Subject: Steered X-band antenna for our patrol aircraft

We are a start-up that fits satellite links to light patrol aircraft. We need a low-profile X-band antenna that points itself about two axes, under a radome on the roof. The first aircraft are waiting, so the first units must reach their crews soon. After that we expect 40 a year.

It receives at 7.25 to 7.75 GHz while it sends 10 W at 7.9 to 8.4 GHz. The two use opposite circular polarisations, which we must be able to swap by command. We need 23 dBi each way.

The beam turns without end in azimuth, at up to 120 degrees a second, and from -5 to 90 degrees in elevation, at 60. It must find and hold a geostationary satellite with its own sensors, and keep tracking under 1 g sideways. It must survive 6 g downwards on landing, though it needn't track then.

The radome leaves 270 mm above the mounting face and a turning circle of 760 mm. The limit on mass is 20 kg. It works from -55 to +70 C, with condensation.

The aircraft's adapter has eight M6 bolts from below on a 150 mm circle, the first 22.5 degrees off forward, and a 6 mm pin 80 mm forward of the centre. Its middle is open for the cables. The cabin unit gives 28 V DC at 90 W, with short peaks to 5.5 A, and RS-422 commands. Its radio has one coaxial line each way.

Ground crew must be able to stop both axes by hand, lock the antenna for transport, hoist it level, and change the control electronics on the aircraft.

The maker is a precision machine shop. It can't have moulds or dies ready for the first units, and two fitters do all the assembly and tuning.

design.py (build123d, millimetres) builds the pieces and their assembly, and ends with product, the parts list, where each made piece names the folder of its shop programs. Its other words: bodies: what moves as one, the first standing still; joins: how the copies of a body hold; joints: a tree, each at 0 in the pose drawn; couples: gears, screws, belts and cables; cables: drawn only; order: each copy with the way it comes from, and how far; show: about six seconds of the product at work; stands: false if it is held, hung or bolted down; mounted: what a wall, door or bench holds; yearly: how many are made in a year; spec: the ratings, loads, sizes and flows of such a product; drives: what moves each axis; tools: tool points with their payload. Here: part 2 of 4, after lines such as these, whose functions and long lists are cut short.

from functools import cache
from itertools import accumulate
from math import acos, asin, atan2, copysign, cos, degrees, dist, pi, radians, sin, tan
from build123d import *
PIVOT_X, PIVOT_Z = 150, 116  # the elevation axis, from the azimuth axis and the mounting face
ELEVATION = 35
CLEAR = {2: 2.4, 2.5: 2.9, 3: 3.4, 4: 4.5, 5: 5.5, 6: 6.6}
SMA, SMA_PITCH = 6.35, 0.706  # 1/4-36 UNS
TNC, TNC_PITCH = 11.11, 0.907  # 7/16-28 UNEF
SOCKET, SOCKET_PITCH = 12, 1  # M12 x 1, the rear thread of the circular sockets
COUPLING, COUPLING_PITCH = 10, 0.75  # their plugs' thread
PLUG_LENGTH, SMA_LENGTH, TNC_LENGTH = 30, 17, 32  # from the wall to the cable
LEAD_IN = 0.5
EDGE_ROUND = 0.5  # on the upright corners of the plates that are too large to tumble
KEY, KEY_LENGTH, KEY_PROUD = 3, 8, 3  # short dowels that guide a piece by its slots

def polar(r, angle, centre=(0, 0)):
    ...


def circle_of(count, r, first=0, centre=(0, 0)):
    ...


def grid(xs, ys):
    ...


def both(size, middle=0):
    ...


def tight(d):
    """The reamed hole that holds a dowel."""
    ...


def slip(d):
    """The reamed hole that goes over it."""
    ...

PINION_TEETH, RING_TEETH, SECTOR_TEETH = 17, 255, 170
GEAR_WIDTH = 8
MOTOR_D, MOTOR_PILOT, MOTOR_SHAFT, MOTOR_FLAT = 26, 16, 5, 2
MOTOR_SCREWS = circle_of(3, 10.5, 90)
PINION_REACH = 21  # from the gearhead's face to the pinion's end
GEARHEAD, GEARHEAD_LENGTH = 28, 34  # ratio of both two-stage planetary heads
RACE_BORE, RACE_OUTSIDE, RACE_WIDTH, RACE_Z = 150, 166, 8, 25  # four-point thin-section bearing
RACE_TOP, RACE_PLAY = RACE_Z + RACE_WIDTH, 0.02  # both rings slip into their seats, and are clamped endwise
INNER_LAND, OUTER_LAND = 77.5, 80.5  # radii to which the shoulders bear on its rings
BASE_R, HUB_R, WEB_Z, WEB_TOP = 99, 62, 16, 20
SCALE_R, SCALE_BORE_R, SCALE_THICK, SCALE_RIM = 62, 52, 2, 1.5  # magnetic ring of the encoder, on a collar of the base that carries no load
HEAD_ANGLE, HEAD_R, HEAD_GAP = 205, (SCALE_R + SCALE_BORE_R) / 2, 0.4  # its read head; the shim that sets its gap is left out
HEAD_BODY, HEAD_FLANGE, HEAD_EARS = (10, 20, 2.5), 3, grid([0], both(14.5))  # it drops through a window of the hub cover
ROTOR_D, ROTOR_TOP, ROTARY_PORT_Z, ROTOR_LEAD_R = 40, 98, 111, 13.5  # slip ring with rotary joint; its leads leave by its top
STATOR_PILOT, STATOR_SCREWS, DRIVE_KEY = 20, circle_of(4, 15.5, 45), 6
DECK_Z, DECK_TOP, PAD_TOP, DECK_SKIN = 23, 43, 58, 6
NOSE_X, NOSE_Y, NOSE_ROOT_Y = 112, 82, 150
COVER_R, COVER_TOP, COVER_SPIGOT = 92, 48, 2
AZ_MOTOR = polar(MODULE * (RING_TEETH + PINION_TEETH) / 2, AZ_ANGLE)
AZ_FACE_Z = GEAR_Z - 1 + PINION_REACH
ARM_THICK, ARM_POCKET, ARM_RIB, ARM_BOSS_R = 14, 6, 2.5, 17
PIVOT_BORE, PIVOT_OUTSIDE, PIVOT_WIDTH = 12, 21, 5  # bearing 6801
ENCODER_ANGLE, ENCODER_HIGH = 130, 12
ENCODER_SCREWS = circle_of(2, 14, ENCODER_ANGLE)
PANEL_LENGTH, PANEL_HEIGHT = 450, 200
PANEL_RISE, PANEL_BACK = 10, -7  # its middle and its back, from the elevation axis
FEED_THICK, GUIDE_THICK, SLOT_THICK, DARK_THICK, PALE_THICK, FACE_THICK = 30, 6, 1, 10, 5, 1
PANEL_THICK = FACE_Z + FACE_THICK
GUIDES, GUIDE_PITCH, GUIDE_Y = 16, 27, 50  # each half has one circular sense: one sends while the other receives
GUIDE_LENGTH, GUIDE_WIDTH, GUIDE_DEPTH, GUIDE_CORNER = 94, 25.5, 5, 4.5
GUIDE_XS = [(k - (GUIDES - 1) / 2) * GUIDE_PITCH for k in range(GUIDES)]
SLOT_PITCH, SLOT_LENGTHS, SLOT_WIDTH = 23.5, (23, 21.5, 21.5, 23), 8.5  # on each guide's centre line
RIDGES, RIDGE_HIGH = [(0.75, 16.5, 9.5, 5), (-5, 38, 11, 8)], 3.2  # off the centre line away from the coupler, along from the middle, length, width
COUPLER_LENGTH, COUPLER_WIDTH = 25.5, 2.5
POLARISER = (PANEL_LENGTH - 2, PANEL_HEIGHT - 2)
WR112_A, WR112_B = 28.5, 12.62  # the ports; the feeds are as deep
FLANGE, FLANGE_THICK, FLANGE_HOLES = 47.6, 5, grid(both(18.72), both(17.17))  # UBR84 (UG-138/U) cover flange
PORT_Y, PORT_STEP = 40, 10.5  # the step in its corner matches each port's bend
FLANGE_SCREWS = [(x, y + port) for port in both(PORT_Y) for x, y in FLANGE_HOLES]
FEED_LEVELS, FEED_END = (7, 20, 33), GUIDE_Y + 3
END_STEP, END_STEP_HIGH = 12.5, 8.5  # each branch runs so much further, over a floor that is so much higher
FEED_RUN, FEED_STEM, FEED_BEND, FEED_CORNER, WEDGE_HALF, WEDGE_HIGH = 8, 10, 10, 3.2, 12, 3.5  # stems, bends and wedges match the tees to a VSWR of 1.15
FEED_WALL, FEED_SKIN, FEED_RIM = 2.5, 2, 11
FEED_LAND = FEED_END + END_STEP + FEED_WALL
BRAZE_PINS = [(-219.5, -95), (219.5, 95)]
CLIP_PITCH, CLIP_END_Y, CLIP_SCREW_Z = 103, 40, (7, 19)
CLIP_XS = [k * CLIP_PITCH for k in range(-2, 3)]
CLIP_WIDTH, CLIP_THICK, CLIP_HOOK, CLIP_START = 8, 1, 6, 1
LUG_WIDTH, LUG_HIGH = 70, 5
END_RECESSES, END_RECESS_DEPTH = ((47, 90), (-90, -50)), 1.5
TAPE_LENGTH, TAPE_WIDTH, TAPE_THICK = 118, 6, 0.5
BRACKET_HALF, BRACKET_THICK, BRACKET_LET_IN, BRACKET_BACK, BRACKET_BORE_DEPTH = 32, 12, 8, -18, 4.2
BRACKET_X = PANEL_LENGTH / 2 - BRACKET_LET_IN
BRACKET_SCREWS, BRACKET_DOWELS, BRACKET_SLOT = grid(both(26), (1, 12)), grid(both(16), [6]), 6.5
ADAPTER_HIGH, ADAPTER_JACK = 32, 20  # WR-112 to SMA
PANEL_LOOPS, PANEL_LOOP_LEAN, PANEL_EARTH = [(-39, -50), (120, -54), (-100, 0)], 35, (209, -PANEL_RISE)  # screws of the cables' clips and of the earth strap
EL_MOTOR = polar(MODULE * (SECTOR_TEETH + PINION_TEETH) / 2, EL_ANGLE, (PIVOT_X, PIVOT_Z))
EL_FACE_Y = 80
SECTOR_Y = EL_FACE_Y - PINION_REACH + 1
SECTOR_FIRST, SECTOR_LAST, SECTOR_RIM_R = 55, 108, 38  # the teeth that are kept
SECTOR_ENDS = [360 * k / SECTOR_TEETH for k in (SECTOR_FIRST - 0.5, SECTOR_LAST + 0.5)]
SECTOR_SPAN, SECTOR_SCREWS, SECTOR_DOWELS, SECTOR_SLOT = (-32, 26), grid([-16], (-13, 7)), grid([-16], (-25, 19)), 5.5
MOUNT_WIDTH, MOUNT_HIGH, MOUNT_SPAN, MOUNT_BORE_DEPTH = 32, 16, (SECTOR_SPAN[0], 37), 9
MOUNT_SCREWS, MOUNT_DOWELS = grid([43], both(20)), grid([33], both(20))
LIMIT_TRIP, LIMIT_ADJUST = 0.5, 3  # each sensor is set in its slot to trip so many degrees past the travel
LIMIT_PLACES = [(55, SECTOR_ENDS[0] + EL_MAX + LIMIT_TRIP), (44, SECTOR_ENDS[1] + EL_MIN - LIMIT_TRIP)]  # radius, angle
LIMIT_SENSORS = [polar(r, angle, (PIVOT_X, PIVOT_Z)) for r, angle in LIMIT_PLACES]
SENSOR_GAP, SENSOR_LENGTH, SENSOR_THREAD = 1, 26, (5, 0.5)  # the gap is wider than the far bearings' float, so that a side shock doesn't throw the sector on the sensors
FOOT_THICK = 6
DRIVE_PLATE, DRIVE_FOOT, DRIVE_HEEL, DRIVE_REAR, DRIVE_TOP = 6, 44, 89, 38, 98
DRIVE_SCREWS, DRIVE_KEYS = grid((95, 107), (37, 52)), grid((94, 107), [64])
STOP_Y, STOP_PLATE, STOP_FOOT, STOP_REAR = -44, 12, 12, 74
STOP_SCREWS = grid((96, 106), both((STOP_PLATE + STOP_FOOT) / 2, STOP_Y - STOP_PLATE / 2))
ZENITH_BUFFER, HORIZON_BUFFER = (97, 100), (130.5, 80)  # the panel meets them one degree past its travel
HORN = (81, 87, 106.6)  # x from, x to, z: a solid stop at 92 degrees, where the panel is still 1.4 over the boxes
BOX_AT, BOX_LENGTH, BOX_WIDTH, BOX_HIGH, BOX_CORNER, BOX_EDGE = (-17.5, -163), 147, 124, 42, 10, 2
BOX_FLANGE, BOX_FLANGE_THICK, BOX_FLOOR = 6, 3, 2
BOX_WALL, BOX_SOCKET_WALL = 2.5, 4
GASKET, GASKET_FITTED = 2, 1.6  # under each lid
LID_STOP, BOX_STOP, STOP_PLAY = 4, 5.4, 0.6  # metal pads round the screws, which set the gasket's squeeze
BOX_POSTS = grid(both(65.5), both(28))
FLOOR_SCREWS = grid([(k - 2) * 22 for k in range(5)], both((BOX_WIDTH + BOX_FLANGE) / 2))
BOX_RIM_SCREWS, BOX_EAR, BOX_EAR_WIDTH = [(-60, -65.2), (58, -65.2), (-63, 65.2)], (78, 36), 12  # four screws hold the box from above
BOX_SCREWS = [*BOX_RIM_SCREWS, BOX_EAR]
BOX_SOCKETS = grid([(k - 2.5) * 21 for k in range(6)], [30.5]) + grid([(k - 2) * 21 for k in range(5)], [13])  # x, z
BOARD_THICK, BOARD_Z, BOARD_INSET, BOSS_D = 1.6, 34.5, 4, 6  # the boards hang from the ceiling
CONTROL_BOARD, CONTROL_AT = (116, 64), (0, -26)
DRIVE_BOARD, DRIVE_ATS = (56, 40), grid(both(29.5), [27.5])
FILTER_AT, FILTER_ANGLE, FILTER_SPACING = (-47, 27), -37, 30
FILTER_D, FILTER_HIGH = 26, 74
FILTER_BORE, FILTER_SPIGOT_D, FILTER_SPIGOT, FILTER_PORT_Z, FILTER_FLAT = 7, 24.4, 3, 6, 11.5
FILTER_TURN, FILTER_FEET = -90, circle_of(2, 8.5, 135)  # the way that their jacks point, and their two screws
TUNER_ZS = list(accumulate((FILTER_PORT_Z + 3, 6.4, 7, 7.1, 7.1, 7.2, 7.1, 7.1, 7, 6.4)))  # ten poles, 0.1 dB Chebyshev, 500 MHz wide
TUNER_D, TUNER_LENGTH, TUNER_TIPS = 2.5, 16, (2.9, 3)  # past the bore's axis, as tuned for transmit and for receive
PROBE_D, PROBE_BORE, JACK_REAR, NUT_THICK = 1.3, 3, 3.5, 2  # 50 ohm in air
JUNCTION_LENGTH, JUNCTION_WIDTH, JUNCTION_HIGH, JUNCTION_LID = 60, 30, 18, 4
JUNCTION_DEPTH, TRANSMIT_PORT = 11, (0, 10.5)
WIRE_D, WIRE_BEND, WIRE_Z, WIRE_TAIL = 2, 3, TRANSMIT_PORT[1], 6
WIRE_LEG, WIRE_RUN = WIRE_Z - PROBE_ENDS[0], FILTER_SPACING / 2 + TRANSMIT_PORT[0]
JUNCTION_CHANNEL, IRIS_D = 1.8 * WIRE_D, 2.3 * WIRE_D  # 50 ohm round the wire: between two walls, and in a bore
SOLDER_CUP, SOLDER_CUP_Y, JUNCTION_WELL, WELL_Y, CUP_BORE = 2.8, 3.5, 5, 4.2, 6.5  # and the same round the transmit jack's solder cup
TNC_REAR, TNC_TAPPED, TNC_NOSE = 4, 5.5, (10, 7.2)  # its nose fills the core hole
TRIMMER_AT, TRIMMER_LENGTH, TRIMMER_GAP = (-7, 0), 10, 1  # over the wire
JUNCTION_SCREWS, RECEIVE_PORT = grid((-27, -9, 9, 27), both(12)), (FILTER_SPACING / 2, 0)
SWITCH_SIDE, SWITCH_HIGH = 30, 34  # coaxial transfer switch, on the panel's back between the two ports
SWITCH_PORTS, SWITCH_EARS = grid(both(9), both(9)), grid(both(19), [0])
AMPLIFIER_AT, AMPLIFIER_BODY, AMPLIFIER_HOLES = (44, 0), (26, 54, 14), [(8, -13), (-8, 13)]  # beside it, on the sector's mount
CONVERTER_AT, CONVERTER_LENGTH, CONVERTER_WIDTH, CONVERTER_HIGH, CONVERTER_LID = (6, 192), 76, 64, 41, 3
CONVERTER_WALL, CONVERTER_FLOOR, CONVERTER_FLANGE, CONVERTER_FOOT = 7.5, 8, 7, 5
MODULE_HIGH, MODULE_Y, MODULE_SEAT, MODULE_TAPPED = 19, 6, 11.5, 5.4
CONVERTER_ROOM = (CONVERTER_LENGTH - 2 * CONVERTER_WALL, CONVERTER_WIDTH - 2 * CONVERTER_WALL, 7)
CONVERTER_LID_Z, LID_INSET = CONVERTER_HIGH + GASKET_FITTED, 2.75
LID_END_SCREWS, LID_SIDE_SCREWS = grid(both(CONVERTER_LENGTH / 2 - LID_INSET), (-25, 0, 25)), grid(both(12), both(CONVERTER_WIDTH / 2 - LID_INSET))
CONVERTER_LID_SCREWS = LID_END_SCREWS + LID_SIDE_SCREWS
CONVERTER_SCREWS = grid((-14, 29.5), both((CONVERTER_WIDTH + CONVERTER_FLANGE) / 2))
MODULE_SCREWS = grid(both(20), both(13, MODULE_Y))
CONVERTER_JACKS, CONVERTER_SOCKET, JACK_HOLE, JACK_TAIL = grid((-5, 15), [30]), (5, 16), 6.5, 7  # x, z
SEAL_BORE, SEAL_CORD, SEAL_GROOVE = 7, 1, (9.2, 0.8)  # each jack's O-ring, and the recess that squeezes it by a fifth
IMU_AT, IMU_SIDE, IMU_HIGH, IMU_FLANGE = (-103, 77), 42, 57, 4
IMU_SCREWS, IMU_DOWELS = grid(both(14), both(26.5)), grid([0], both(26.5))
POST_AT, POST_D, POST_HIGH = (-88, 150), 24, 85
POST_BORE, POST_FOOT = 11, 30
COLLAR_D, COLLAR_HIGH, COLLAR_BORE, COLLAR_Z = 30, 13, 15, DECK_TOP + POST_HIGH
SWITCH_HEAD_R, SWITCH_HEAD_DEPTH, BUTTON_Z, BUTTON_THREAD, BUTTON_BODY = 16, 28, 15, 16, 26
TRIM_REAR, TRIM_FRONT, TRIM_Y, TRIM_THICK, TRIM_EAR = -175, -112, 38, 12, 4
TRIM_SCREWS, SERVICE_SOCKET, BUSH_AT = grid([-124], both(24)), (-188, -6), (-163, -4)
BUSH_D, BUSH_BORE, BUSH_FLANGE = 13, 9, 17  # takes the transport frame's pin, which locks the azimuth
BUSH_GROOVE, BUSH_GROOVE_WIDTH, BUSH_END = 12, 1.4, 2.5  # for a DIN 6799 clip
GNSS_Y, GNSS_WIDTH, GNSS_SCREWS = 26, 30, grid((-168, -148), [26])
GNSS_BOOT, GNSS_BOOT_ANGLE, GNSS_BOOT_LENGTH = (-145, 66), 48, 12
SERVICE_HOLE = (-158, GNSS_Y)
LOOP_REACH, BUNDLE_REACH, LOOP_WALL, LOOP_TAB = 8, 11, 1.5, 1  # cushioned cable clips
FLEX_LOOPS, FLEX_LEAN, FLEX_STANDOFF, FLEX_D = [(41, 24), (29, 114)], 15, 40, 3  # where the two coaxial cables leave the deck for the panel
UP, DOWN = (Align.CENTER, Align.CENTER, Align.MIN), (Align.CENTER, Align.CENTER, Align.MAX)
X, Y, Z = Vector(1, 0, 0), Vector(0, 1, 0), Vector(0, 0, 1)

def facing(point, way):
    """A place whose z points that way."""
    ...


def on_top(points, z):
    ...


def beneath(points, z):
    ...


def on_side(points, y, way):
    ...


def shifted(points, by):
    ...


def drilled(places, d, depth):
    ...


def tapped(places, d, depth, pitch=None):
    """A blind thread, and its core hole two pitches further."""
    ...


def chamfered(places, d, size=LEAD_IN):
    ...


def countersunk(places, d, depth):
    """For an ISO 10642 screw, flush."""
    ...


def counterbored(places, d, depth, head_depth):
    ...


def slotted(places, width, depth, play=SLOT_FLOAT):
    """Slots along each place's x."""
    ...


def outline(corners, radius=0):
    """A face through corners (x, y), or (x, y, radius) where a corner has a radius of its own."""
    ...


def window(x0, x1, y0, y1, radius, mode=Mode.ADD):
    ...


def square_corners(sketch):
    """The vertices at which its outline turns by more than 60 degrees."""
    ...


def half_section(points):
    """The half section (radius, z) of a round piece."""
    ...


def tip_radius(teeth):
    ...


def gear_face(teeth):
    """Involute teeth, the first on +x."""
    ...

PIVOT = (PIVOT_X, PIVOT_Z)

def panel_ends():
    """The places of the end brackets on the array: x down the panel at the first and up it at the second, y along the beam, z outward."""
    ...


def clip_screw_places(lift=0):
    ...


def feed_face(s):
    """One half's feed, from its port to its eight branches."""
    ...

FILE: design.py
def make_feed_plate():
    """The array's back: a feed for each half in its front face, and pockets between them behind."""
    half_x, half_y, keep = PANEL_LENGTH / 2, PANEL_HEIGHT / 2, FEED_RUN / 2 + FEED_WALL
    lugs = [x + CLIP_PITCH / 2 for x in CLIP_XS[:-1]]
    top = [c for x in reversed(lugs) for c in ((x + LUG_WIDTH / 2 + LUG_HIGH, half_y, 7), (x + LUG_WIDTH / 2, half_y + LUG_HIGH, 4), (x - LUG_WIDTH / 2, half_y + LUG_HIGH, 4), (x - LUG_WIDTH / 2 - LUG_HIGH, half_y, 7))]
    with BuildPart() as plate:
        with BuildSketch() as rim:
            add(outline([(-half_x, -half_y), (half_x, -half_y), (half_x, half_y), *top, (-half_x, half_y)]))
            for s in (-1, 1):
                window(s * BRACKET_X, s * (half_x + 10), *both(BRACKET_HALF + 4.5, -PANEL_RISE), 4.5, mode=Mode.SUBTRACT)
                for y0, y1 in END_RECESSES:
                    window(s * (half_x - END_RECESS_DEPTH), s * (half_x + 15), y0, y1, 7, mode=Mode.SUBTRACT)
            fillet(square_corners(rim), EDGE_ROUND)
        extrude(amount=FEED_THICK)
        with BuildSketch(Plane.XY.offset(FEED_THICK)):
            add([feed_face(s) for s in (-1, 1)])
        extrude(amount=-WR112_A, mode=Mode.SUBTRACT)
        with BuildSketch(Plane.XY.offset(FEED_THICK)):  # the branches' stepped ends
            with Locations(*grid([x + GUIDE_PITCH / 2 for x in GUIDE_XS[::2]], both(FEED_END))):
                RectangleRounded(FEED_RUN, 2 * END_STEP, FEED_CORNER)
        extrude(amount=END_STEP_HIGH - WR112_A, mode=Mode.SUBTRACT)
        with BuildSketch():  # WR-112 ports; the cutter's corners raise their cut-off by 2 %
            with Locations(*grid([0], both(PORT_Y))):
                RectangleRounded(WR112_B, WR112_A, FEED_CORNER)
        extrude(amount=FEED_THICK - PORT_STEP, mode=Mode.SUBTRACT)
        with BuildSketch() as pockets:  # the flanges, the buffers and the cables' clips have solid lands
            band = half_y - FEED_RIM
            for s in (-1, 1):
                window(FEED_RIM - half_x, half_x - FEED_RIM, s * FEED_LAND, s * band, 6.5)
                for k in (-3, -2, 1, 2, 3):
                    x0, x1 = both(GUIDE_PITCH - keep, 2 * k * GUIDE_PITCH)
                    window(x0, PANEL_LOOPS[1][0] - keep if (s, k) == (-1, 2) else x1, s * (FEED_LEVELS[1 + k % 2] + keep), s * band, 6.5)
                for branch, level in zip((4, 6), FEED_LEVELS[1:]):
                    window(s * (branch * GUIDE_PITCH + FEED_STEM / 2 + FEED_WALL), s * (BRACKET_X - 15), *both(level - keep), 6.5)
            for x in lugs:
                window(*both(LUG_WIDTH / 2 - 3, x), FEED_LAND, half_y + LUG_HIGH - 3, 6.5)
            fillet(square_corners(pockets), EDGE_ROUND)
        extrude(amount=FEED_THICK - FEED_SKIN, mode=Mode.SUBTRACT)
        drilled(on_top(BRAZE_PINS, FEED_THICK), slip(3), 6)
        tapped(beneath([*FLANGE_SCREWS, PANEL_EARTH], 0), 4, 9)
        tapped(beneath(PANEL_LOOPS + SWITCH_EARS, 0), 3, 7)
        tapped(beneath(MOUNT_SCREWS, 0), 4, 10)
        drilled(beneath(MOUNT_DOWELS, 0), tight(3), 6)
        tapped(clip_screw_places(), 2.5, 6)
        for end in panel_ends():
            tapped([end * Pos(*p) for p in BRACKET_SCREWS], 4, 9.5)
            drilled([end * Pos(*p) for p in BRACKET_DOWELS], tight(3), 7)
    return plate.part


def in_guides(across, along):
    """The same place in every guide. Neighbours mirror each other about the wall that their branch lies under."""
    return [(x - across * (-1) ** k, y + along) for k, x in enumerate(GUIDE_XS) for y in both(GUIDE_Y)]


def make_guide_plate():
    """Thirty-two guides, each with a coupling slot along one wall, and with four ridges on its floor that drive the slots over them in phase"""
    with BuildPart() as plate:
        Box(PANEL_LENGTH, PANEL_HEIGHT, GUIDE_THICK, align=UP)
        with BuildSketch(Plane.XY.offset(GUIDE_THICK)):
            with Locations(*in_guides(0, 0)):
                RectangleRounded(GUIDE_WIDTH, GUIDE_LENGTH, GUIDE_CORNER)
        extrude(amount=-GUIDE_DEPTH, mode=Mode.SUBTRACT)
        with BuildSketch(Plane.XY.offset(GUIDE_THICK - GUIDE_DEPTH)):
            for across, along, length, width in RIDGES:
                with Locations(*in_guides(across, along), *in_guides(across, -along)):
                    SlotOverall(length, width, rotation=90)
        extrude(amount=RIDGE_HIGH)
        with BuildSketch():
            with Locations(*in_guides((COUPLER_WIDTH - GUIDE_WIDTH) / 2, 0)):
                SlotOverall(COUPLER_LENGTH, COUPLER_WIDTH, rotation=90)
        extrude(amount=GUIDE_THICK - GUIDE_DEPTH, mode=Mode.SUBTRACT)
        drilled(on_top(BRAZE_PINS, GUIDE_THICK), slip(3), GUIDE_THICK)
    return plate.part


def make_slot_plate():
    """Its slots stand in straight rows and columns, under 0.8 of a wavelength apart, so that there is no grating lobe"""
    with BuildPart() as plate:
        with BuildSketch():
            Rectangle(PANEL_LENGTH, PANEL_HEIGHT)
            for row, length in enumerate(SLOT_LENGTHS):
                with Locations(*in_guides(0, (row - (len(SLOT_LENGTHS) - 1) / 2) * SLOT_PITCH)):
                    SlotOverall(length, SLOT_WIDTH, rotation=90, mode=Mode.SUBTRACT)
        extrude(amount=SLOT_THICK)
        drilled(on_top(BRAZE_PINS, SLOT_THICK), slip(3), SLOT_THICK)
    return plate.part


def flat_sheet(length, width, thick, corner=1):
    with BuildPart() as sheet:
        with BuildSketch():
            RectangleRounded(length, width, corner)
        extrude(amount=thick)
    return sheet.part


def make_dark_spacer():
    return flat_sheet(PANEL_LENGTH, PANEL_HEIGHT, DARK_THICK)


def make_pale_spacer():
    return flat_sheet(PANEL_LENGTH, PANEL_HEIGHT, PALE_THICK)


def make_polariser():
    """Meander lines are etched on its back, leaning one way over the upper half and the other way over the lower. One is the first of the three sheets, and one the last."""
    with BuildPart() as sheet:
        Box(*POLARISER, FACE_THICK, align=UP)
    return sheet.part


def make_middle_polariser():
    """Its coarser lines cancel the outer sheets' reflections; the three give an axial ratio under 1 dB in both bands."""
    return make_polariser()


def make_edge_tape():
    return flat_sheet(TAPE_LENGTH, TAPE_WIDTH, TAPE_THICK)


def make_edge_clip():
    """A strap that hooks over the polariser; its bend has an inner radius of one thickness."""
    t = CLIP_THICK
    side = [(CLIP_START, 0), (PANEL_THICK, 0, t), (PANEL_THICK, -CLIP_HOOK), (PANEL_THICK + t, -CLIP_HOOK), (PANEL_THICK + t, t, 2 * t), (CLIP_START, t)]
    with BuildPart() as clip:
        extrude(Plane.YZ * outline(side), CLIP_WIDTH / 2, both=True)
        drilled(on_top(grid([0], CLIP_SCREW_Z), t), CLEAR[2.5], t)
    return clip.part


# ================================================================ elevation drive
def sector_face():
    """The sector's blank about the elevation axis: x along the beam, y up the panel."""
    tip, (first, last) = tip_radius(SECTOR_TEETH), SECTOR_ENDS
    with BuildSketch() as blank:
        add(outline([*[(PANEL_BACK - 1, y, 2) for y in SECTOR_SPAN], (*polar(SECTOR_RIM_R, first), 6), polar(2 * tip, first),
                     polar(2 * tip, 180), polar(2 * tip, last), (*polar(SECTOR_RIM_R + 6, last), 6)]))
        Circle(tip, mode=Mode.INTERSECT)
    return blank.sketch


def make_sector():
    with BuildPart() as sector:
        extrude(sector_face(), GEAR_WIDTH)
        extrude(gear_face(SECTOR_TEETH), GEAR_WIDTH, dir=Z, mode=Mode.INTERSECT)
        drilled(on_top(SECTOR_SCREWS, GEAR_WIDTH), CLEAR[4], GEAR_WIDTH)
        drilled(on_top(SECTOR_DOWELS[:1], GEAR_WIDTH), slip(3), GEAR_WIDTH)
        slotted([Pos(*SECTOR_DOWELS[1], GEAR_WIDTH) * Rot(Z=90)], slip(3), SECTOR_SLOT)
        drilled(on_top([polar(31, a) for a in (155, 187)], GEAR_WIDTH), 13, GEAR_WIDTH)
    return sector.part


def make_sector_mount():
    """In the array's coordinates, against its back; it also carries the low-noise amplifier"""
    to_array = lambda points: [facing((SECTOR_Y, y - PANEL_RISE, z - PANEL_BACK), X) for z, y in points]
    with BuildPart() as mount:
        with BuildSketch():
            window(SECTOR_Y - MOUNT_WIDTH, SECTOR_Y, MOUNT_SPAN[0] - PANEL_RISE, MOUNT_SPAN[1] - PANEL_RISE, 2)
        extrude(amount=-MOUNT_HIGH)
        counterbored(beneath(MOUNT_SCREWS, -MOUNT_HIGH), 4, MOUNT_HIGH, MOUNT_BORE_DEPTH)
        drilled(on_top(MOUNT_DOWELS[:1], 0), slip(3), 6)
        slotted([Pos(MOUNT_DOWELS[1]) * Rot(Z=90)], slip(3), 6)
        tapped(beneath([(AMPLIFIER_AT[0] - x, AMPLIFIER_AT[1] + y) for x, y in AMPLIFIER_HOLES], -MOUNT_HIGH), 3, 7.5)
        tapped(to_array(SECTOR_SCREWS), 4, 9.5)
        drilled(to_array(SECTOR_DOWELS), tight(3), 6)
    return mount.part


def make_drive_bracket():
    """Carries the elevation gearmotor and both limit sensors. It slides square on two keys to set the mesh, with the panel at the horizon; the cables lie under its tail."""
    rear, front = DRIVE_HEEL, NOSE_X
    with BuildPart() as bracket:
        extrude(outline([(rear, DECK_TOP), (front, DECK_TOP), (front, 62, 8), (125, 79, 4), (125, DRIVE_TOP, 6), (DRIVE_REAR, DRIVE_TOP, 3), (DRIVE_REAR, 72, 6), (rear - 8, 54, 7)]), DRIVE_PLATE)
        with BuildSketch(Plane.XY.offset(DRIVE_PLATE)):
            add(outline([(rear, DECK_TOP), (front, DECK_TOP), (front, DECK_TOP + FOOT_THICK), (rear, DECK_TOP + FOOT_THICK)]))
        extrude(amount=DRIVE_FOOT)
        drilled(on_top([EL_MOTOR], DRIVE_PLATE), MOTOR_PILOT, DRIVE_PLATE)
        chamfered(beneath([EL_MOTOR], 0), MOTOR_PILOT, 0.3)
        drilled(on_top(shifted(MOTOR_SCREWS, EL_MOTOR), DRIVE_PLATE), CLEAR[2.5], DRIVE_PLATE)
        slotted([Pos(*at, DRIVE_PLATE) * Rot(Z=angle + 90) for at, (_, angle) in zip(LIMIT_SENSORS, LIMIT_PLACES)], SENSOR_THREAD[0] + 0.2, DRIVE_PLATE, LIMIT_ADJUST)
        slotted([facing((x, DECK_TOP, EL_FACE_Y - y), -Y) for x, y in DRIVE_KEYS], slip(KEY), KEY_PROUD + 0.5)
        drilled([facing((x, DECK_TOP + FOOT_THICK, EL_FACE_Y - y), Y) for x, y in DRIVE_SCREWS], CLEAR[4], FOOT_THICK)
    return bracket.part


def make_stop_bracket():
    """A pocketed gusset with a buffer for each end of the panel's travel, and a horn that ends the zenith buffer's squeeze."""
    (zenith_x, top), (front, horizon_z), rear = ZENITH_BUFFER, HORIZON_BUFFER, STOP_SCREWS[0][0] - 6
    horn_rear, horn_front, horn_top = HORN
    with BuildPart() as bracket:
        extrude(outline([(rear, DECK_TOP), (NOSE_X, DECK_TOP), (front, horizon_z - 10, 3), (front, horizon_z + 8, 3), (zenith_x + 7, top, 3), (horn_front, top, 4.5),
                         (horn_front, horn_top, 1), (horn_rear, horn_top, 1), (STOP_REAR, 52, 3), (rear - 6, 52, 6)]), STOP_PLATE)
        with BuildSketch(Plane.XY.offset(STOP_PLATE / 2)):
            add(outline([(rear, DECK_TOP), (NOSE_X, DECK_TOP), (NOSE_X, DECK_TOP + FOOT_THICK), (rear, DECK_TOP + FOOT_THICK)]))
        extrude(amount=STOP_PLATE / 2 + STOP_FOOT, both=True)
        with BuildSketch(Plane.XY.offset(STOP_PLATE)):
            add(outline([(77.5, 55), (105, 55), (82, 92)], 3.5))
            add(outline([(89, 87), (109, 55), (121, 72), (114, 87)], 3.5))
        extrude(amount=-8, mode=Mode.SUBTRACT)
        tapped([facing((zenith_x, top, STOP_PLATE / 2), Y), facing((front, horizon_z, STOP_PLATE / 2), X)], 4, 7)
        drilled([facing((x, DECK_TOP + FOOT_THICK, STOP_Y - y), Y) for x, y in STOP_SCREWS], CLEAR[4], FOOT_THICK)
    return bracket.part


# ================================================================ control box
def board_holes(size):
    """At the corners, and in the middle of a long board's edges."""
    return grid([*both(size[0] / 2 - BOARD_INSET), *[0] * (size[0] > 100)], both(size[1] / 2 - BOARD_INSET))


BOARD_SCREWS = shifted(board_holes(CONTROL_BOARD), CONTROL_AT) + [p for at in DRIVE_ATS for p in shifted(board_holes(DRIVE_BOARD), at)]


def gasket_stops(places, d):
    with Locations(*places):
        Cylinder(d / 2, GASKET_FITTED, align=UP)


def gasket_notches(screws, stop=LID_STOP, along=Y):
    """The gasket runs inside its lid's screws."""
    width = stop + STOP_PLAY
    with BuildSketch(mode=Mode.PRIVATE) as notches:
        with Locations(*[Vector(at) + along * copysign(width / 2, Vector(at).dot(along)) for at in screws]):
            SlotOverall(2 * width, width, rotation=90 * along.Y)
    extrude(notches.sketch, GASKET, mode=Mode.SUBTRACT)


def box_flange():
    """The outline of the control box's flange and floor, with the ear at its front."""
    x, y = BOX_EAR
    with BuildSketch() as flange:
        RectangleRounded(BOX_LENGTH, BOX_WIDTH + 2 * BOX_FLANGE, BOX_CORNER)
        window(0, x + BOX_EAR_WIDTH / 2, *both(BOX_EAR_WIDTH / 2, y), 3)
        fillet([v for v in flange.vertices() if abs(v.X - BOX_LENGTH / 2) < 0.01 and abs(v.Y - y) < BOX_EAR_WIDTH], 4.5)
    return flange.sketch


def box_room():
    """The control box's hollow, round the four posts that the floor's ends are screwed to"""
    x, y = BOX_LENGTH / 2 - BOX_WALL, BOX_WIDTH / 2
    with BuildSketch() as room:
        window(-x, x, BOX_WALL - y, y - BOX_SOCKET_WALL, BOX_CORNER - BOX_WALL)
        with Locations(*[(1.1 * px, py) for px, py in BOX_POSTS]):
            SlotOverall(25, 12, mode=Mode.SUBTRACT)
        fillet([v for v in room.vertices() if abs(abs(v.X) - x) < 0.01 and abs(v.Y) < 40], 4.5)
    return room.sketch


def box_ceiling():
    """The hollow between the boards' bosses. Bosses that a cutter can't pass between run together, or into the wall"""
    wall = BOX_WALL - BOX_WIDTH / 2
    with BuildSketch() as ceiling:
        add(box_room())
        for at in BOARD_SCREWS:
            near = [p for p in BOARD_SCREWS if 0 < dist(p, at) < 14] + [(at[0], wall - 3)] * (at[1] - wall < 11)
            if len(near) > 1:
                add(offset(outline([at, *near]), BOSS_D / 2, mode=Mode.PRIVATE), mode=Mode.SUBTRACT)
            elif near:
                SlotArc(Edge.make_line(at, near[0]), BOSS_D, mode=Mode.SUBTRACT)
            else:
                with Locations(at):
                    Circle(BOSS_D / 2, mode=Mode.SUBTRACT)
        fillet([v for v in ceiling.vertices() if abs(v.Y - wall) < 0.01 and abs(v.X) < CONTROL_BOARD[0] / 2], 4.5)
    return ceiling.sketch


def make_control_box():
    with BuildPart() as box:
        with BuildSketch():
            RectangleRounded(BOX_LENGTH, BOX_WIDTH, BOX_CORNER)
        extrude(amount=BOX_HIGH)
        fillet(box.faces().sort_by(Axis.Z)[-1].edges(), BOX_EDGE)
        extrude(box_flange(), BOX_FLANGE_THICK)
        extrude(box_room(), BOARD_Z, mode=Mode.SUBTRACT)
        extrude(box_ceiling(), BOX_HIGH - BOX_WALL, mode=Mode.SUBTRACT)
        tapped(beneath(BOARD_SCREWS, BOARD_Z), 2.5, 4.8)
        gasket_stops(beneath(BOX_SCREWS, 0), BOX_STOP)
        gasket_stops(beneath(FLOOR_SCREWS + BOX_POSTS, 0), LID_STOP)
        tapped(beneath(BOX_POSTS, -GASKET_FITTED), 2, 5.5)
        drilled(on_top(BOX_SCREWS, BOX_FLANGE_THICK), CLEAR[3], BOX_FLANGE_THICK + GASKET_FITTED)
        drilled(on_top(FLOOR_SCREWS, BOX_FLANGE_THICK), 2, BOX_FLANGE_THICK + GASKET_FITTED)
        drilled(on_side(BOX_SOCKETS, BOX_WIDTH / 2, Y), SOCKET, BOX_SOCKET_WALL)
    return box.part


def make_box_floor():
    with BuildPart() as floor:
        extrude(box_flange(), BOX_FLOOR)
        drilled(on_top(BOX_SCREWS, BOX_FLOOR), CLEAR[3], BOX_FLOOR)
        countersunk(beneath(FLOOR_SCREWS + BOX_POSTS, 0), 2, BOX_FLOOR)
    return floor.part


def make_box_gasket():
    with BuildPart() as gasket:
        add(flat_sheet(BOX_LENGTH, BOX_WIDTH + 2 * BOX_FLANGE, GASKET, BOX_CORNER))
        extrude(box_room(), GASKET, mode=Mode.SUBTRACT)
        drilled(on_top(BOX_POSTS, GASKET), LID_STOP + STOP_PLAY, GASKET)
        gasket_notches(FLOOR_SCREWS)
        gasket_notches(BOX_RIM_SCREWS, BOX_STOP)
    return gasket.part


def bare_board(size):
    with BuildPart() as board:
        with BuildSketch():
            Rectangle(*size)
        extrude(amount=BOARD_THICK)
        drilled(on_top(board_holes(size), BOARD_THICK), 2.7, BOARD_THICK)
    return board.part


def make_control_board():
    """Fuses, stop circuit, processor, encoder links and serial links"""
    return bare_board(CONTROL_BOARD)


def make_drive_board():
    """Three-phase bridge, braking resistors with their relay, and brake output for one axis"""
    return bare_board(DRIVE_BOARD)


# ================================================================ RF parts
FILTER_TOP = FILTER_HIGH + FILTER_SPIGOT
FILTER_SECTION = [
    (FILTER_BORE / 2, 0), (FILTER_D / 2 - LEAD_IN, 0), (FILTER_D / 2, LEAD_IN), (FILTER_D / 2, FILTER_HIGH), (FILTER_SPIGOT_D / 2 - 0.04, FILTER_HIGH),
    (FILTER_SPIGOT_D / 2 - 0.04, FILTER_TOP - 0.3), (FILTER_SPIGOT_D / 2 - 0.34, FILTER_TOP), (FILTER_BORE / 2, FILTER_TOP)]


def make_filter():
    """A ten-pole filter: its bore is below cut-off, and each tuner in it resonates. Tuned to one band, it rejects the nearest edge of the other by 66 dB."""
    with BuildPart() as cavity:
        revolve(half_section(FILTER_SECTION), Axis.Z)
        tapped(beneath(FILTER_FEET, 0), 3, 7)
        drilled([facing((FILTER_D / 2, 0, FILTER_PORT_Z), X)], 10, FILTER_D / 2 - FILTER_FLAT)
        port = [facing((FILTER_FLAT, 0, FILTER_PORT_Z), X)]
        tapped(port, SMA, 4.8, SMA_PITCH)
        drilled(port, PROBE_BORE, FILTER_FLAT)
        drilled([facing((-FILTER_D / 2, 0, z), -X) for z in TUNER_ZS], TUNER_D, FILTER_D / 2)
    return cavity.part


def make_junction():
    """Caps both filters, and leads each to its own jack: solid metal parts the transmit line from the receive line."""
    _, receive = sockets = beneath(grid(both(FILTER_SPACING / 2), [0]), 0)
    with BuildPart() as junction:
        with BuildSketch():
            RectangleRounded(JUNCTION_LENGTH, JUNCTION_WIDTH, 3)
        extrude(amount=JUNCTION_HIGH)
        with BuildSketch(Plane.XY.offset(JUNCTION_HIGH)):  # a channel that follows the wire, and a well in which it is soldered
            (x, _), half = TRANSMIT_PORT, JUNCTION_CHANNEL / 2
            add(outline([(x - WIRE_RUN, -half), (x + half, -half, WIRE_BEND + half), (x + half, WELL_Y), (x - half, WELL_Y), (x - half, half, WIRE_BEND - half), (x - WIRE_RUN, half)]))
            with Locations((x, WELL_Y)):
                Circle(JUNCTION_WELL / 2)
            with Locations((x - WIRE_RUN, 0)):
                Circle(IRIS_D / 2)
        extrude(amount=-JUNCTION_DEPTH, mode=Mode.SUBTRACT)
        drilled(sockets, FILTER_SPIGOT_D, FILTER_SPIGOT + 0.2)
        drilled(sockets, FILTER_BORE, JUNCTION_HIGH - JUNCTION_DEPTH)  # the filters' bores run on, to a quarter wave from the probes' ends
        drilled([receive], PROBE_BORE, JUNCTION_HIGH)
        tapped(on_top(JUNCTION_SCREWS, JUNCTION_HIGH), 2.5, 6)
        port = on_side([TRANSMIT_PORT], JUNCTION_WIDTH / 2, Y)
        tapped(port, TNC, TNC_TAPPED, TNC_PITCH)
        drilled(port, CUP_BORE, JUNCTION_WIDTH / 2 - WELL_Y)
    return junction.part


def make_coupling_wire():
    """Runs from the transmit jack's solder cup into the transmit filter"""
    x = TRANSMIT_PORT[0]
    with BuildPart() as wire:
        with BuildLine():
            FilletPolyline((x - WIRE_RUN, 0, -WIRE_LEG), (x - WIRE_RUN, 0, 0), (x, 0, 0), (x, WIRE_TAIL, 0), radius=WIRE_BEND)
        with BuildSketch(Plane((x - WIRE_RUN, 0, -WIRE_LEG))):
            Circle(WIRE_D / 2)
        sweep()
    return wire.part


def make_junction_lid():
    with BuildPart() as lid:
        with BuildSketch():
            RectangleRounded(JUNCTION_LENGTH, JUNCTION_WIDTH, 3)
        extrude(amount=JUNCTION_LID)
        drilled(on_top(JUNCTION_SCREWS, JUNCTION_LID), CLEAR[2.5], JUNCTION_LID)
        drilled(on_top([RECEIVE_PORT], JUNCTION_LID), SMA, JUNCTION_LID)
        drilled(on_top([TRIMMER_AT], JUNCTION_LID), TUNER_D, JUNCTION_LID)
    return lid.part

def make_converter_box():
    """Built up and sealed on the bench, and held by its flanges. Its screws' holes are blind, and the socket goes in with thread sealant."""
    with BuildPart() as box:
        with BuildSketch():
            RectangleRounded(CONVERTER_LENGTH, CONVERTER_WIDTH, 5)
        extrude(amount=CONVERTER_HIGH)
        with BuildSketch():
            RectangleRounded(CONVERTER_LENGTH, CONVERTER_WIDTH + 2 * CONVERTER_FLANGE, 5)
        extrude(amount=CONVERTER_FOOT)
        with BuildSketch(Plane.XY.offset(CONVERTER_HIGH)):
            RectangleRounded(*CONVERTER_ROOM)
        extrude(amount=CONVERTER_FLOOR - CONVERTER_HIGH, mode=Mode.SUBTRACT)
        tapped(on_top(MODULE_SCREWS, CONVERTER_FLOOR), 3, MODULE_TAPPED)
        drilled(on_top(CONVERTER_SCREWS, CONVERTER_FOOT), CLEAR[3], CONVERTER_FOOT)
        gasket_stops(on_top(CONVERTER_LID_SCREWS, CONVERTER_HIGH), LID_STOP)
        tapped(on_top(CONVERTER_LID_SCREWS, CONVERTER_LID_Z), 2, 6.5)
        drilled(on_side(CONVERTER_JACKS, -CONVERTER_WIDTH / 2, -Y), JACK_HOLE, CONVERTER_WALL)
        drilled(on_side([CONVERTER_SOCKET], -CONVERTER_WIDTH / 2, -Y), SOCKET, CONVERTER_WALL)
    return box.part


def make_converter_gasket():
    with BuildPart() as gasket:
        with BuildSketch():
            RectangleRounded(CONVERTER_LENGTH, CONVERTER_WIDTH, 5)
            RectangleRounded(*CONVERTER_ROOM, mode=Mode.SUBTRACT)
        extrude(amount=GASKET)
        gasket_notches(LID_END_SCREWS, along=X)
        gasket_notches(LID_SIDE_SCREWS)
    return gasket.part


def make_converter_lid():
    with BuildPart() as lid:
        with BuildSketch():
            RectangleRounded(CONVERTER_LENGTH, CONVERTER_WIDTH, 5)
        extrude(amount=CONVERTER_LID)
        countersunk(on_top(CONVERTER_LID_SCREWS, CONVERTER_LID), 2, CONVERTER_LID)
    return lid.part


# ================================================================ fittings
POST_TOP, POST_SPIGOT_R = POST_HIGH + COLLAR_HIGH - 1, COLLAR_BORE / 2 - 0.03
POST_SECTION = [
    (CLEAR[6] / 2, 0), (POST_D / 2 - LEAD_IN, 0), (POST_D / 2, LEAD_IN), (POST_D / 2, POST_HIGH - 1), (POST_D / 2 - 1, POST_HIGH), (POST_SPIGOT_R, POST_HIGH),
    (POST_SPIGOT_R, POST_TOP - LEAD_IN), (POST_SPIGOT_R - LEAD_IN, POST_TOP), (POST_BORE / 2, POST_TOP), (POST_BORE / 2, POST_FOOT), (CLEAR[6] / 2, POST_FOOT)]


def make_switch_post():
    """One screw through it clamps the deck, the post, the collar and the head."""
    with BuildPart() as post:
        revolve(half_section(POST_SECTION), Axis.Z)
    return post.part


COLLAR_SECTION = [
    (COLLAR_BORE / 2 + 0.3, 0), (COLLAR_D / 2 - 1, 0), (COLLAR_D / 2, 1), (COLLAR_D / 2, COLLAR_HIGH - 1), (COLLAR_D / 2 - 1, COLLAR_HIGH), (COLLAR_BORE / 2, COLLAR_HIGH), (COLLAR_BORE / 2, 0.3)]


def make_collar():
    """The switch head's seat, wider than the post."""
    with BuildPart() as collar:
        revolve(half_section(COLLAR_SECTION), Axis.Z)
    return collar.part


def make_switch_head():
    r = SWITCH_HEAD_R
    with BuildPart() as head:
        with BuildSketch():
            Circle(r)
            add(outline([(-r + 4, -BUTTON_Z), (r - 4, -BUTTON_Z), (r, 0), (-r, 0)]))
            with Locations((0, -BUTTON_Z)):
                Rectangle(2 * r, r, align=(Align.CENTER, Align.MAX), mode=Mode.SUBTRACT)
        extrude(amount=SWITCH_HEAD_DEPTH)
        drilled([Pos(Z=SWITCH_HEAD_DEPTH)], BUTTON_THREAD, SWITCH_HEAD_DEPTH)
        drilled([facing((0, -BUTTON_Z, SWITCH_HEAD_DEPTH / 2), -Y)], 6, BUTTON_Z)
    return head.part


def make_trim_plate():
    """Offsets a tenth of the panel's unbalance, and carries the navigation receiver and the service socket."""
    with BuildPart() as plate:
        with BuildSketch():
            window(TRIM_REAR, TRIM_FRONT, -TRIM_Y, TRIM_Y, 6)
        extrude(amount=TRIM_THICK)
        with BuildSketch():
            with Locations((SERVICE_SOCKET[0] + 10, SERVICE_SOCKET[1])):
                SlotOverall(42, 22)
            window(TRIM_REAR, TRIM_FRONT, -TRIM_Y, TRIM_Y, 6)
            fillet([v for v in vertices() if abs(v.X - TRIM_REAR) < 0.01 and abs(v.Y - SERVICE_SOCKET[1]) < 12], 5.5)
        extrude(amount=TRIM_EAR)
        counterbored(on_top(TRIM_SCREWS, TRIM_THICK), 5, TRIM_THICK, 5.5)
        drilled(on_top(GNSS_SCREWS, TRIM_THICK), CLEAR[4], TRIM_THICK)
        drilled(on_top([SERVICE_HOLE], TRIM_THICK), 4.5, TRIM_THICK)
        drilled(on_top([SERVICE_SOCKET], TRIM_EAR), SOCKET, TRIM_EAR)
        drilled(on_top([BUSH_AT], TRIM_THICK), BUSH_D, TRIM_THICK)
        chamfered(on_top([BUSH_AT], TRIM_THICK), BUSH_D)
    return plate.part


BUSH_R, BUSH_TIP = BUSH_D / 2 - 0.04, -TRIM_THICK - BUSH_GROOVE_WIDTH - BUSH_END
BUSH_SECTION = [(BUSH_BORE / 2, BUSH_TIP), (BUSH_R - LEAD_IN, BUSH_TIP), (BUSH_R, BUSH_TIP + LEAD_IN), (BUSH_R, 0), (BUSH_FLANGE / 2, 0), (BUSH_FLANGE / 2, 1.5), (BUSH_BORE / 2, 1.5)]


def make_stow_bush():
    with BuildPart() as bush:
        revolve(half_section(BUSH_SECTION), Axis.Z)
        with BuildSketch(Plane.XY.offset(-TRIM_THICK)):
            Circle(BUSH_D / 2)
            Circle(BUSH_GROOVE / 2, mode=Mode.SUBTRACT)
        extrude(amount=-BUSH_GROOVE_WIDTH, mode=Mode.SUBTRACT)
    return bush.part


# ================================================================ bought parts
def round_part(section):
    with BuildPart() as part:
        revolve(half_section(section), Axis.Z)
    return part.part


def ring(bore, outside, width):
    return round_part([(bore / 2, 0), (outside / 2, 0), (outside / 2, width), (bore / 2, width)])


def hexagon(across_flats, z0, z1):
    extrude(Pos(Z=z0) * outline(circle_of(6, across_flats / 2 / cos(pi / 6))), z1 - z0)


def screw(d, length, head, key, key_depth):
    with BuildPart() as part:
        revolve(half_section([(0, -length), (0.38 * d, -length), (d / 2, 0.12 * d - length), *head, (0, head[-1][1])]), Axis.Z)
        extrude(Pos(Z=head[-1][1]) * outline(circle_of(6, key / 2 / cos(pi / 6))), -key_depth, mode=Mode.SUBTRACT)
    return part.part


@cache
def make_cap_screw(d, length):
    r, key = {2.5: (2.25, 2), 3: (2.75, 2.5), 4: (3.5, 3), 5: (4.25, 4), 6: (5, 5)}[d]
    return screw(d, length, [(d / 2, 0), (r, 0), (r, 0.9 * d), (r - 0.1 * d, d)], key, 0.55 * d)


@cache
def make_flat_screw(d, length):
    return screw(d, length, [(d / 2, -0.62 * d), (1.12 * d, 0)], 0.62 * d, 0.44 * d)


@cache
def make_button_screw(d, length):
    return screw(d, length, [(d / 2, 0), (0.94 * d, 0), (0.94 * d, 0.1 * d), (0.75 * d, 0.38 * d), (0.4 * d, 0.55 * d)], 0.6 * d, 0.33 * d)


def make_set_screw():
    return screw(3, 4, [(1.5, 0)], 1.5, 1.2)


@cache
def make_dowel(d, length):
    return round_part([(0, 0), (0.4 * d, 0), (d / 2, 0.1 * d), (d / 2, length - 0.1 * d), (0.4 * d, length), (0, length)])


def make_bush_clip():
    with BuildPart() as clip:
        with BuildSketch():
            Circle(11.5)
            Circle(BUSH_GROOVE / 2, mode=Mode.SUBTRACT)
            Rectangle(12, 10.2, align=(Align.MIN, Align.CENTER), mode=Mode.SUBTRACT)
        extrude(amount=1.3)
    return clip.part


def make_cable_clip(d, reach=LOOP_REACH):
    """A cushioned loop along y, beside its screw."""
    centre = (-reach, d / 2 + LOOP_WALL)
    with BuildPart() as clip:
        with BuildSketch(Plane.XZ):
            add(outline([(-reach, 0), (3.5, 0), (3.5, LOOP_TAB), (-reach, LOOP_TAB)]))
            with Locations(centre):
                Circle(centre[1])
                Circle(d / 2, mode=Mode.SUBTRACT)
        extrude(amount=4, both=True)
        drilled([Pos(Z=LOOP_TAB)], CLEAR[3], LOOP_TAB)
    return clip.part


def make_thin_nut(d, thick):
    with BuildPart() as nut:
        hexagon(8, 0, thick)
        Hole(d / 2)
    return nut.part


def make_standoff():
    with BuildPart() as standoff:
        hexagon(5.5, 0, FLEX_STANDOFF)
        Cylinder(1.5, 5, align=DOWN)
        drilled([Pos(Z=FLEX_STANDOFF)], 3, 8)
    return standoff.part


def make_race_inner():
    return ring(RACE_BORE, 2 * INNER_LAND + 0.8, RACE_WIDTH)


def make_race_outer():
    return ring(2 * INNER_LAND + 1.2, RACE_OUTSIDE, RACE_WIDTH)


def make_pivot_inner():
    return ring(PIVOT_BORE, 14.9, PIVOT_WIDTH)


def make_pivot_outer():
    return ring(15.1, PIVOT_OUTSIDE, PIVOT_WIDTH)


def make_gearmotor(length):
    """Gearhead, motor and end cap; the shaft leaves toward -z."""
    r = MOTOR_D / 2
    with BuildPart() as motor:
        seams = [p for z in (GEARHEAD_LENGTH, length - 10) for p in ((r, z - 0.5), (r - 0.5, z), (r, z + 0.5))]
        revolve(half_section([(2.55, -2), (MOTOR_PILOT / 2 - 0.02, -2), (MOTOR_PILOT / 2 - 0.02, 0), (r, 0), *seams, (r, length - 1), (r - 1, length), (0, length), (0, 8), (2.55, 8)]), Axis.Z)
        drilled(beneath(MOTOR_SCREWS, 0), 2.5, 6)
    return motor.part


def make_motor_shaft():
    with BuildPart() as shaft:
        with Locations((0, 0, 7.5)):
            Cylinder(MOTOR_SHAFT / 2 - 0.01, 7.5 + PINION_REACH - 2, align=DOWN)
        with Locations((MOTOR_FLAT + 1, 0, -4)):
            Box(2, MOTOR_SHAFT, PINION_REACH, align=DOWN, mode=Mode.SUBTRACT)
    return shaft.part


def make_slip_ring_stator():
    """Its flange stands on z = 0; the SMA jacks of the rotary joint's two channels point down."""
    with BuildPart() as stator:
        revolve(half_section([(0, -5), (STATOR_PILOT / 2 - 0.03, -5), (STATOR_PILOT / 2 - 0.03, 0), (ROTOR_D / 2, 0), (ROTOR_D / 2, 8), (8, 8), (8, 30), (0, 30)]), Axis.Z)
        with Locations(*on_top(grid([0], both(5.5)), -5)):
            Cylinder(SMA / 2, 8, align=DOWN)
        drilled(beneath(STATOR_SCREWS, 0), 3, 7)
    return stator.part


def make_slip_ring_rotor():
    """The brush housing with its drive key, and the rotary joint's head with two SMA jacks."""
    r, top, port = ROTOR_D / 2, ROTOR_TOP - WEB_TOP, ROTARY_PORT_Z - WEB_TOP
    with BuildPart() as rotor:
        revolve(half_section([(8.05, 8.2), (r, 8.2), (r, top - 2), (r - 2, top), (7, top), (7, port - 7), (0, port - 7), (0, 30.2), (8.05, 30.2)]), Axis.Z)
        with Locations((0, 0, port)):
            Box(16, 16, 14)
        with Locations(*[facing(way * 8 + Z * port, way) for way in (-Y, Y)]):
            Cylinder(SMA / 2, 8, align=UP)
        with Locations((r + 2, 0, DECK_TOP - WEB_TOP - 1)):
            Box(8, DRIVE_KEY - 0.06, 7, align=UP)
    return rotor.part


def make_encoder_ring():
    return ring(2 * SCALE_BORE_R, 2 * SCALE_R, SCALE_THICK)


def make_read_head():
    """Its flange lies on z = 0."""
    with BuildPart() as head:
        with BuildSketch():
            RectangleRounded(*HEAD_BODY)
        extrude(amount=RACE_TOP + SCALE_THICK + HEAD_GAP - COVER_TOP)
        Box(HEAD_BODY[0], 2 * HEAD_EARS[1][1] + 6, HEAD_FLANGE, align=UP)
        drilled(on_top(HEAD_EARS, HEAD_FLANGE), CLEAR[2.5], HEAD_FLANGE)
    return head.part


def make_elevation_encoder():
    with BuildPart() as encoder:
        revolve(half_section([(11, 0), (ARM_BOSS_R, 0), (ARM_BOSS_R, ENCODER_HIGH - 1), (ARM_BOSS_R - 1, ENCODER_HIGH), (0, ENCODER_HIGH), (0, 1.5), (11, 1.5)]), Axis.Z)
        drilled(on_top(ENCODER_SCREWS, ENCODER_HIGH), CLEAR[2.5], ENCODER_HIGH)
    return encoder.part


def make_limit_sensor():
    return round_part([(0, 0), (2.5, 0), (2.5, SENSOR_LENGTH - 4), (2, SENSOR_LENGTH - 4), (2, SENSOR_LENGTH), (0, SENSOR_LENGTH)])


def make_buffer():
    return round_part([(0, -6), (2, -6), (2, 0), (5, 0), (5, 6), (3.5, 8), (0, 8)])


ADAPTER_HALF = WR112_B / 2 + 1.6


def make_adapter():
    """Its flange lies on z = 0 and its body toward -z; its jack points along x."""
    with BuildPart() as adapter:
        with BuildSketch():
            RectangleRounded(FLANGE, FLANGE, 4)
        extrude(amount=-FLANGE_THICK)
        Box(2 * ADAPTER_HALF, WR112_A + 3.2, ADAPTER_HIGH, align=DOWN)
        Box(WR112_B, WR112_A, ADAPTER_HIGH - 1.6, align=DOWN, mode=Mode.SUBTRACT)
        with Locations(facing((ADAPTER_HALF, 0, -ADAPTER_JACK), X)):
            Cylinder(SMA / 2, 8, align=UP)
        drilled(on_top(FLANGE_HOLES, 0), 4.3, FLANGE_THICK)
    return adapter.part


def make_polarisation_switch():
    """It joins each of two opposite ports to one or the other of the remaining two."""
    with BuildPart() as switch:
        with BuildSketch():
            RectangleRounded(SWITCH_SIDE, SWITCH_SIDE, 3)
        extrude(amount=SWITCH_HIGH)
        Box(SWITCH_SIDE + 16, 14, 3, align=UP)
        with Locations(*on_top(SWITCH_PORTS, SWITCH_HIGH)):
            Cylinder(SMA / 2, 8, align=UP)
        drilled(on_top(SWITCH_EARS, 3), CLEAR[3], 3)
    return switch.part


AMPLIFIER_PORTS = [facing(way * AMPLIFIER_BODY[1] / 2 + Z * AMPLIFIER_BODY[2] / 2, way) for way in (Y, -Y)]  # input, output


def make_amplifier():
    """The low-noise amplifier, with a filter at its input that keeps the transmit band out."""
    width, length, high = AMPLIFIER_BODY
    with BuildPart() as amplifier:
        with BuildSketch():
            RectangleRounded(width, length, 2)
        extrude(amount=high)
        with Locations(*AMPLIFIER_PORTS):
            Cylinder(SMA / 2, 8, align=UP)
        drilled(on_top(AMPLIFIER_HOLES, high), CLEAR[3], high)
    return amplifier.part


MODULE_PLUGS = [(x, MODULE_Y - 4) for x, _ in (*CONVERTER_JACKS, CONVERTER_SOCKET)]


def make_converter_module():
    """Both coaxial leads and the supply push on to its top."""
    with BuildPart() as module:
        with BuildSketch():
            with Locations((0, MODULE_Y)):
                RectangleRounded(50, 36, 3)
        extrude(amount=MODULE_HIGH)
        with Locations(*on_top(MODULE_PLUGS, MODULE_HIGH)):
            Box(5, 6, 8, align=UP)
        drilled(on_top(MODULE_SCREWS, MODULE_HIGH), CLEAR[3], MODULE_HIGH)
        drilled(on_top(MODULE_SCREWS, MODULE_HIGH), 6.5, MODULE_HIGH - MODULE_SEAT)
    return module.part


def make_inertial_unit():
    with BuildPart() as unit:
        with BuildSketch():
            RectangleRounded(IMU_SIDE, IMU_SIDE, 3)
        extrude(amount=IMU_HIGH)
        chamfer(unit.faces().sort_by(Axis.Z)[-1].edges(), 1.5)
        with Locations((4, 0, IMU_FLANGE)):  # the seam of its case
            Box(0.8, IMU_SIDE, IMU_HIGH, align=UP, mode=Mode.SUBTRACT)
            Box(0.8, IMU_SIDE - 4, IMU_HIGH - IMU_FLANGE - 2, align=UP)
        with BuildSketch():
            RectangleRounded(IMU_SIDE, IMU_SIDE + 20, 4)
        extrude(amount=IMU_FLANGE)
        drilled(on_top(IMU_SCREWS, IMU_FLANGE), CLEAR[3], IMU_FLANGE)
        drilled(on_top(IMU_DOWELS[:1], IMU_FLANGE), slip(3), IMU_FLANGE)
        slotted([Pos(*IMU_DOWELS[1], IMU_FLANGE) * Rot(Z=90)], slip(3), IMU_FLANGE)  # along the line of the dowels, so that it still sets the heading
    return unit.part


BOOT = Pos(GNSS_BOOT[0], GNSS_Y, GNSS_BOOT[1]) * Rot(Y=90 - GNSS_BOOT_ANGLE)


def make_gnss_receiver():
    foot = DECK_TOP + TRIM_THICK
    side = [(-186, foot), (-141, foot), (-141, 74, 4), (-160, 90, 5), (-176, 89, 8), (-190, 75, 8)]
    with BuildPart() as receiver:
        extrude(Plane.XZ.offset(-GNSS_Y) * outline(side), GNSS_WIDTH / 2, both=True)
        chamfer([e for f in receiver.faces().filter_by(Axis.Y) for e in f.edges() if e.center().Z > foot + 0.1], 3)
        with Locations(BOOT):
            Cone(7, 5.5, GNSS_BOOT_LENGTH, align=UP)
        drilled(beneath(GNSS_SCREWS, foot), 4, 9)
    return receiver.part


def make_button():
    return round_part([(0, -BUTTON_BODY), (7, -BUTTON_BODY), (7, -7), (BUTTON_THREAD / 2, -7), (BUTTON_THREAD / 2, 0), (10, 0), (10, 2), (11.5, 2), (11.5, 5), (9.5, 7), (5, 8), (0, 8.2)])


def panel_connector(rear, rear_length, across_flats, flange, front, front_end, pin=None):
    """A threaded rear, a hexagon on the wall at z = 0, and a threaded front; pin is the radius and the reach of a centre conductor that stands out behind."""
    with BuildPart() as connector:
        Cylinder(rear / 2, rear_length, align=DOWN)
        if pin:
            Cylinder(*pin, align=DOWN)
        hexagon(across_flats, 0, flange)
        Cylinder(front / 2, front_end, align=UP)
    return connector.part


def coding(code, grow, mode):
    """The wide key and the narrow one of a plug, or their ways in a socket."""
    for d, angle in ((1.4, 0), (0.8, 30 * code)) * bool(code):
        with Locations((*polar(3.4, angle), 8)):
            Cylinder((d + grow) / 2, 2 + grow, align=DOWN, mode=mode)


def make_socket(code=0):
    with BuildPart() as socket:
        add(panel_connector(SOCKET, 6, 14, 2.5, COUPLING, 8))
        coding(code, 0.2, Mode.SUBTRACT)
    return socket.part


def make_probe_jack(reach):
    """Threaded all along, so that it sets its pin's depth; a nut locks it."""
    return round_part([(0, -reach), (PROBE_D / 2, -reach), (PROBE_D / 2, -JACK_REAR), (SMA / 2, -JACK_REAR), (SMA / 2, 8), (0, 8)])


def make_bulkhead_jack():
    """Comes crimped to its lead, and passes through the wall from inside, with an O-ring in its flange; z = 0 is the wall's outer face."""
    with BuildPart() as jack:
        hexagon(11, -CONVERTER_WALL - 2.5, -CONVERTER_WALL)
        drilled([Pos(Z=-CONVERTER_WALL)], *SEAL_GROOVE)
        with Locations((0, 0, -CONVERTER_WALL - 1)):
            Cylinder(SMA / 2, CONVERTER_WALL + 9, align=UP)
            Cylinder(2, JACK_TAIL - 1, align=DOWN)
    return jack.part


def make_jack_seal():
    with BuildPart() as seal:
        Torus((SEAL_BORE + SEAL_CORD) / 2, SEAL_CORD / 2)
    return seal.part


def make_tuner(length=TUNER_LENGTH):
    with BuildPart() as tuner:
        Cylinder(TUNER_D / 2, length, align=DOWN)
        Box(TUNER_D, 0.4, 0.8, align=DOWN, mode=Mode.SUBTRACT)
    return tuner.part


def make_tnc_jack():
    """Its centre contact ends in a solder cup, which goes over the coupling wire's end."""
    reach = JUNCTION_WIDTH / 2 - SOLDER_CUP_Y
    with BuildPart() as jack:
        add(panel_connector(TNC, TNC_REAR, 14, 2.5, TNC, 10, (SOLDER_CUP / 2, reach)))
        Cylinder(TNC_NOSE[0] / 2, TNC_NOSE[1], align=DOWN)
        drilled(beneath([(0, 0)], -reach), WIRE_D + 0.05, WIRE_TAIL - SOLDER_CUP_Y + 0.5)
    return jack.part


def make_plug(code=0):
    r = COUPLING / 2
    with BuildPart() as plug:
        revolve(half_section([(r, 3), (6.5, 3), (6.5, 12), (5.5, 12.5), (5.5, 22), (4, PLUG_LENGTH), (0, PLUG_LENGTH), (0, 8), (r, 8)]), Axis.Z)
        coding(code, 0, Mode.ADD)
    return plug.part


def make_tnc_plug():
    return round_part([(TNC / 2, 3), (7.5, 3), (7.5, 14), (6, 15), (6, 22), (4, TNC_LENGTH), (0, TNC_LENGTH), (0, 10), (TNC / 2, 10)])


def make_sma_plug(elbow=False):
    with BuildPart() as plug:
        hexagon(8, 3, 10)
        drilled(beneath([(0, 0)], 3), SMA, 5)
        with Locations((0, 0, 10)):
            Cylinder(2.8, SMA_LENGTH - 10, align=UP)
        if elbow:
            with Locations((0, 0, SMA_LENGTH)):
                Box(7, 7, 7)
                Cylinder(2.5, 10, rotation=(0, 90, 0), align=UP)
    return plug.part


def make_dust_cap():
    r = COUPLING / 2
    return round_part([(r, 3), (11.5, 3), (11.5, 13), (10, 15), (6.5, 15), (6, 21), (0, 21), (0, 8), (r, 8)])


# ================================================================ places
def side_plane(y):
    """x and y of a piece along the product's x and z; its z toward -y."""
    return Location(Plane.XZ.offset(-y))


def point(place, z=0):
    return tuple((place * Pos(Z=z)).position)


def outward(place):
    return Vector(point(place, 1)) - Vector(point(place))


def aimed(place, way):
    """The same place, turned about its z until its x points that way."""
    return Location(Plane(point(place), x_dir=way, z_dir=outward(place)))


def toward(place, target):
    """The same place, turned about its z until its x points at the target's side."""
    way = Vector(target) - Vector(point(place))
    return aimed(place, way - outward(place) * way.dot(outward(place)))


def copies(places, piece):
    return [place * piece for place in places]


def within(frame, places):
    return [frame * place for place in places]


PANEL = Location(Plane((PIVOT_X, 0, PIVOT_Z), x_dir=Y, z_dir=Vector(cos(radians(ELEVATION)), 0, sin(radians(ELEVATION)))))
ARRAY, BEAM = PANEL * Pos(0, PANEL_RISE, PANEL_BACK), outward(PANEL)
ENDS = [ARRAY * end for end in panel_ends()]
SECTOR = side_plane(SECTOR_Y + GEAR_WIDTH) * Pos(PIVOT) * Rot(Z=ELEVATION)
AZ_DRIVE = Pos(*AZ_MOTOR, AZ_FACE_Z)
EL_DRIVE = side_plane(EL_FACE_Y) * Pos(EL_MOTOR) * Rot(Y=180)
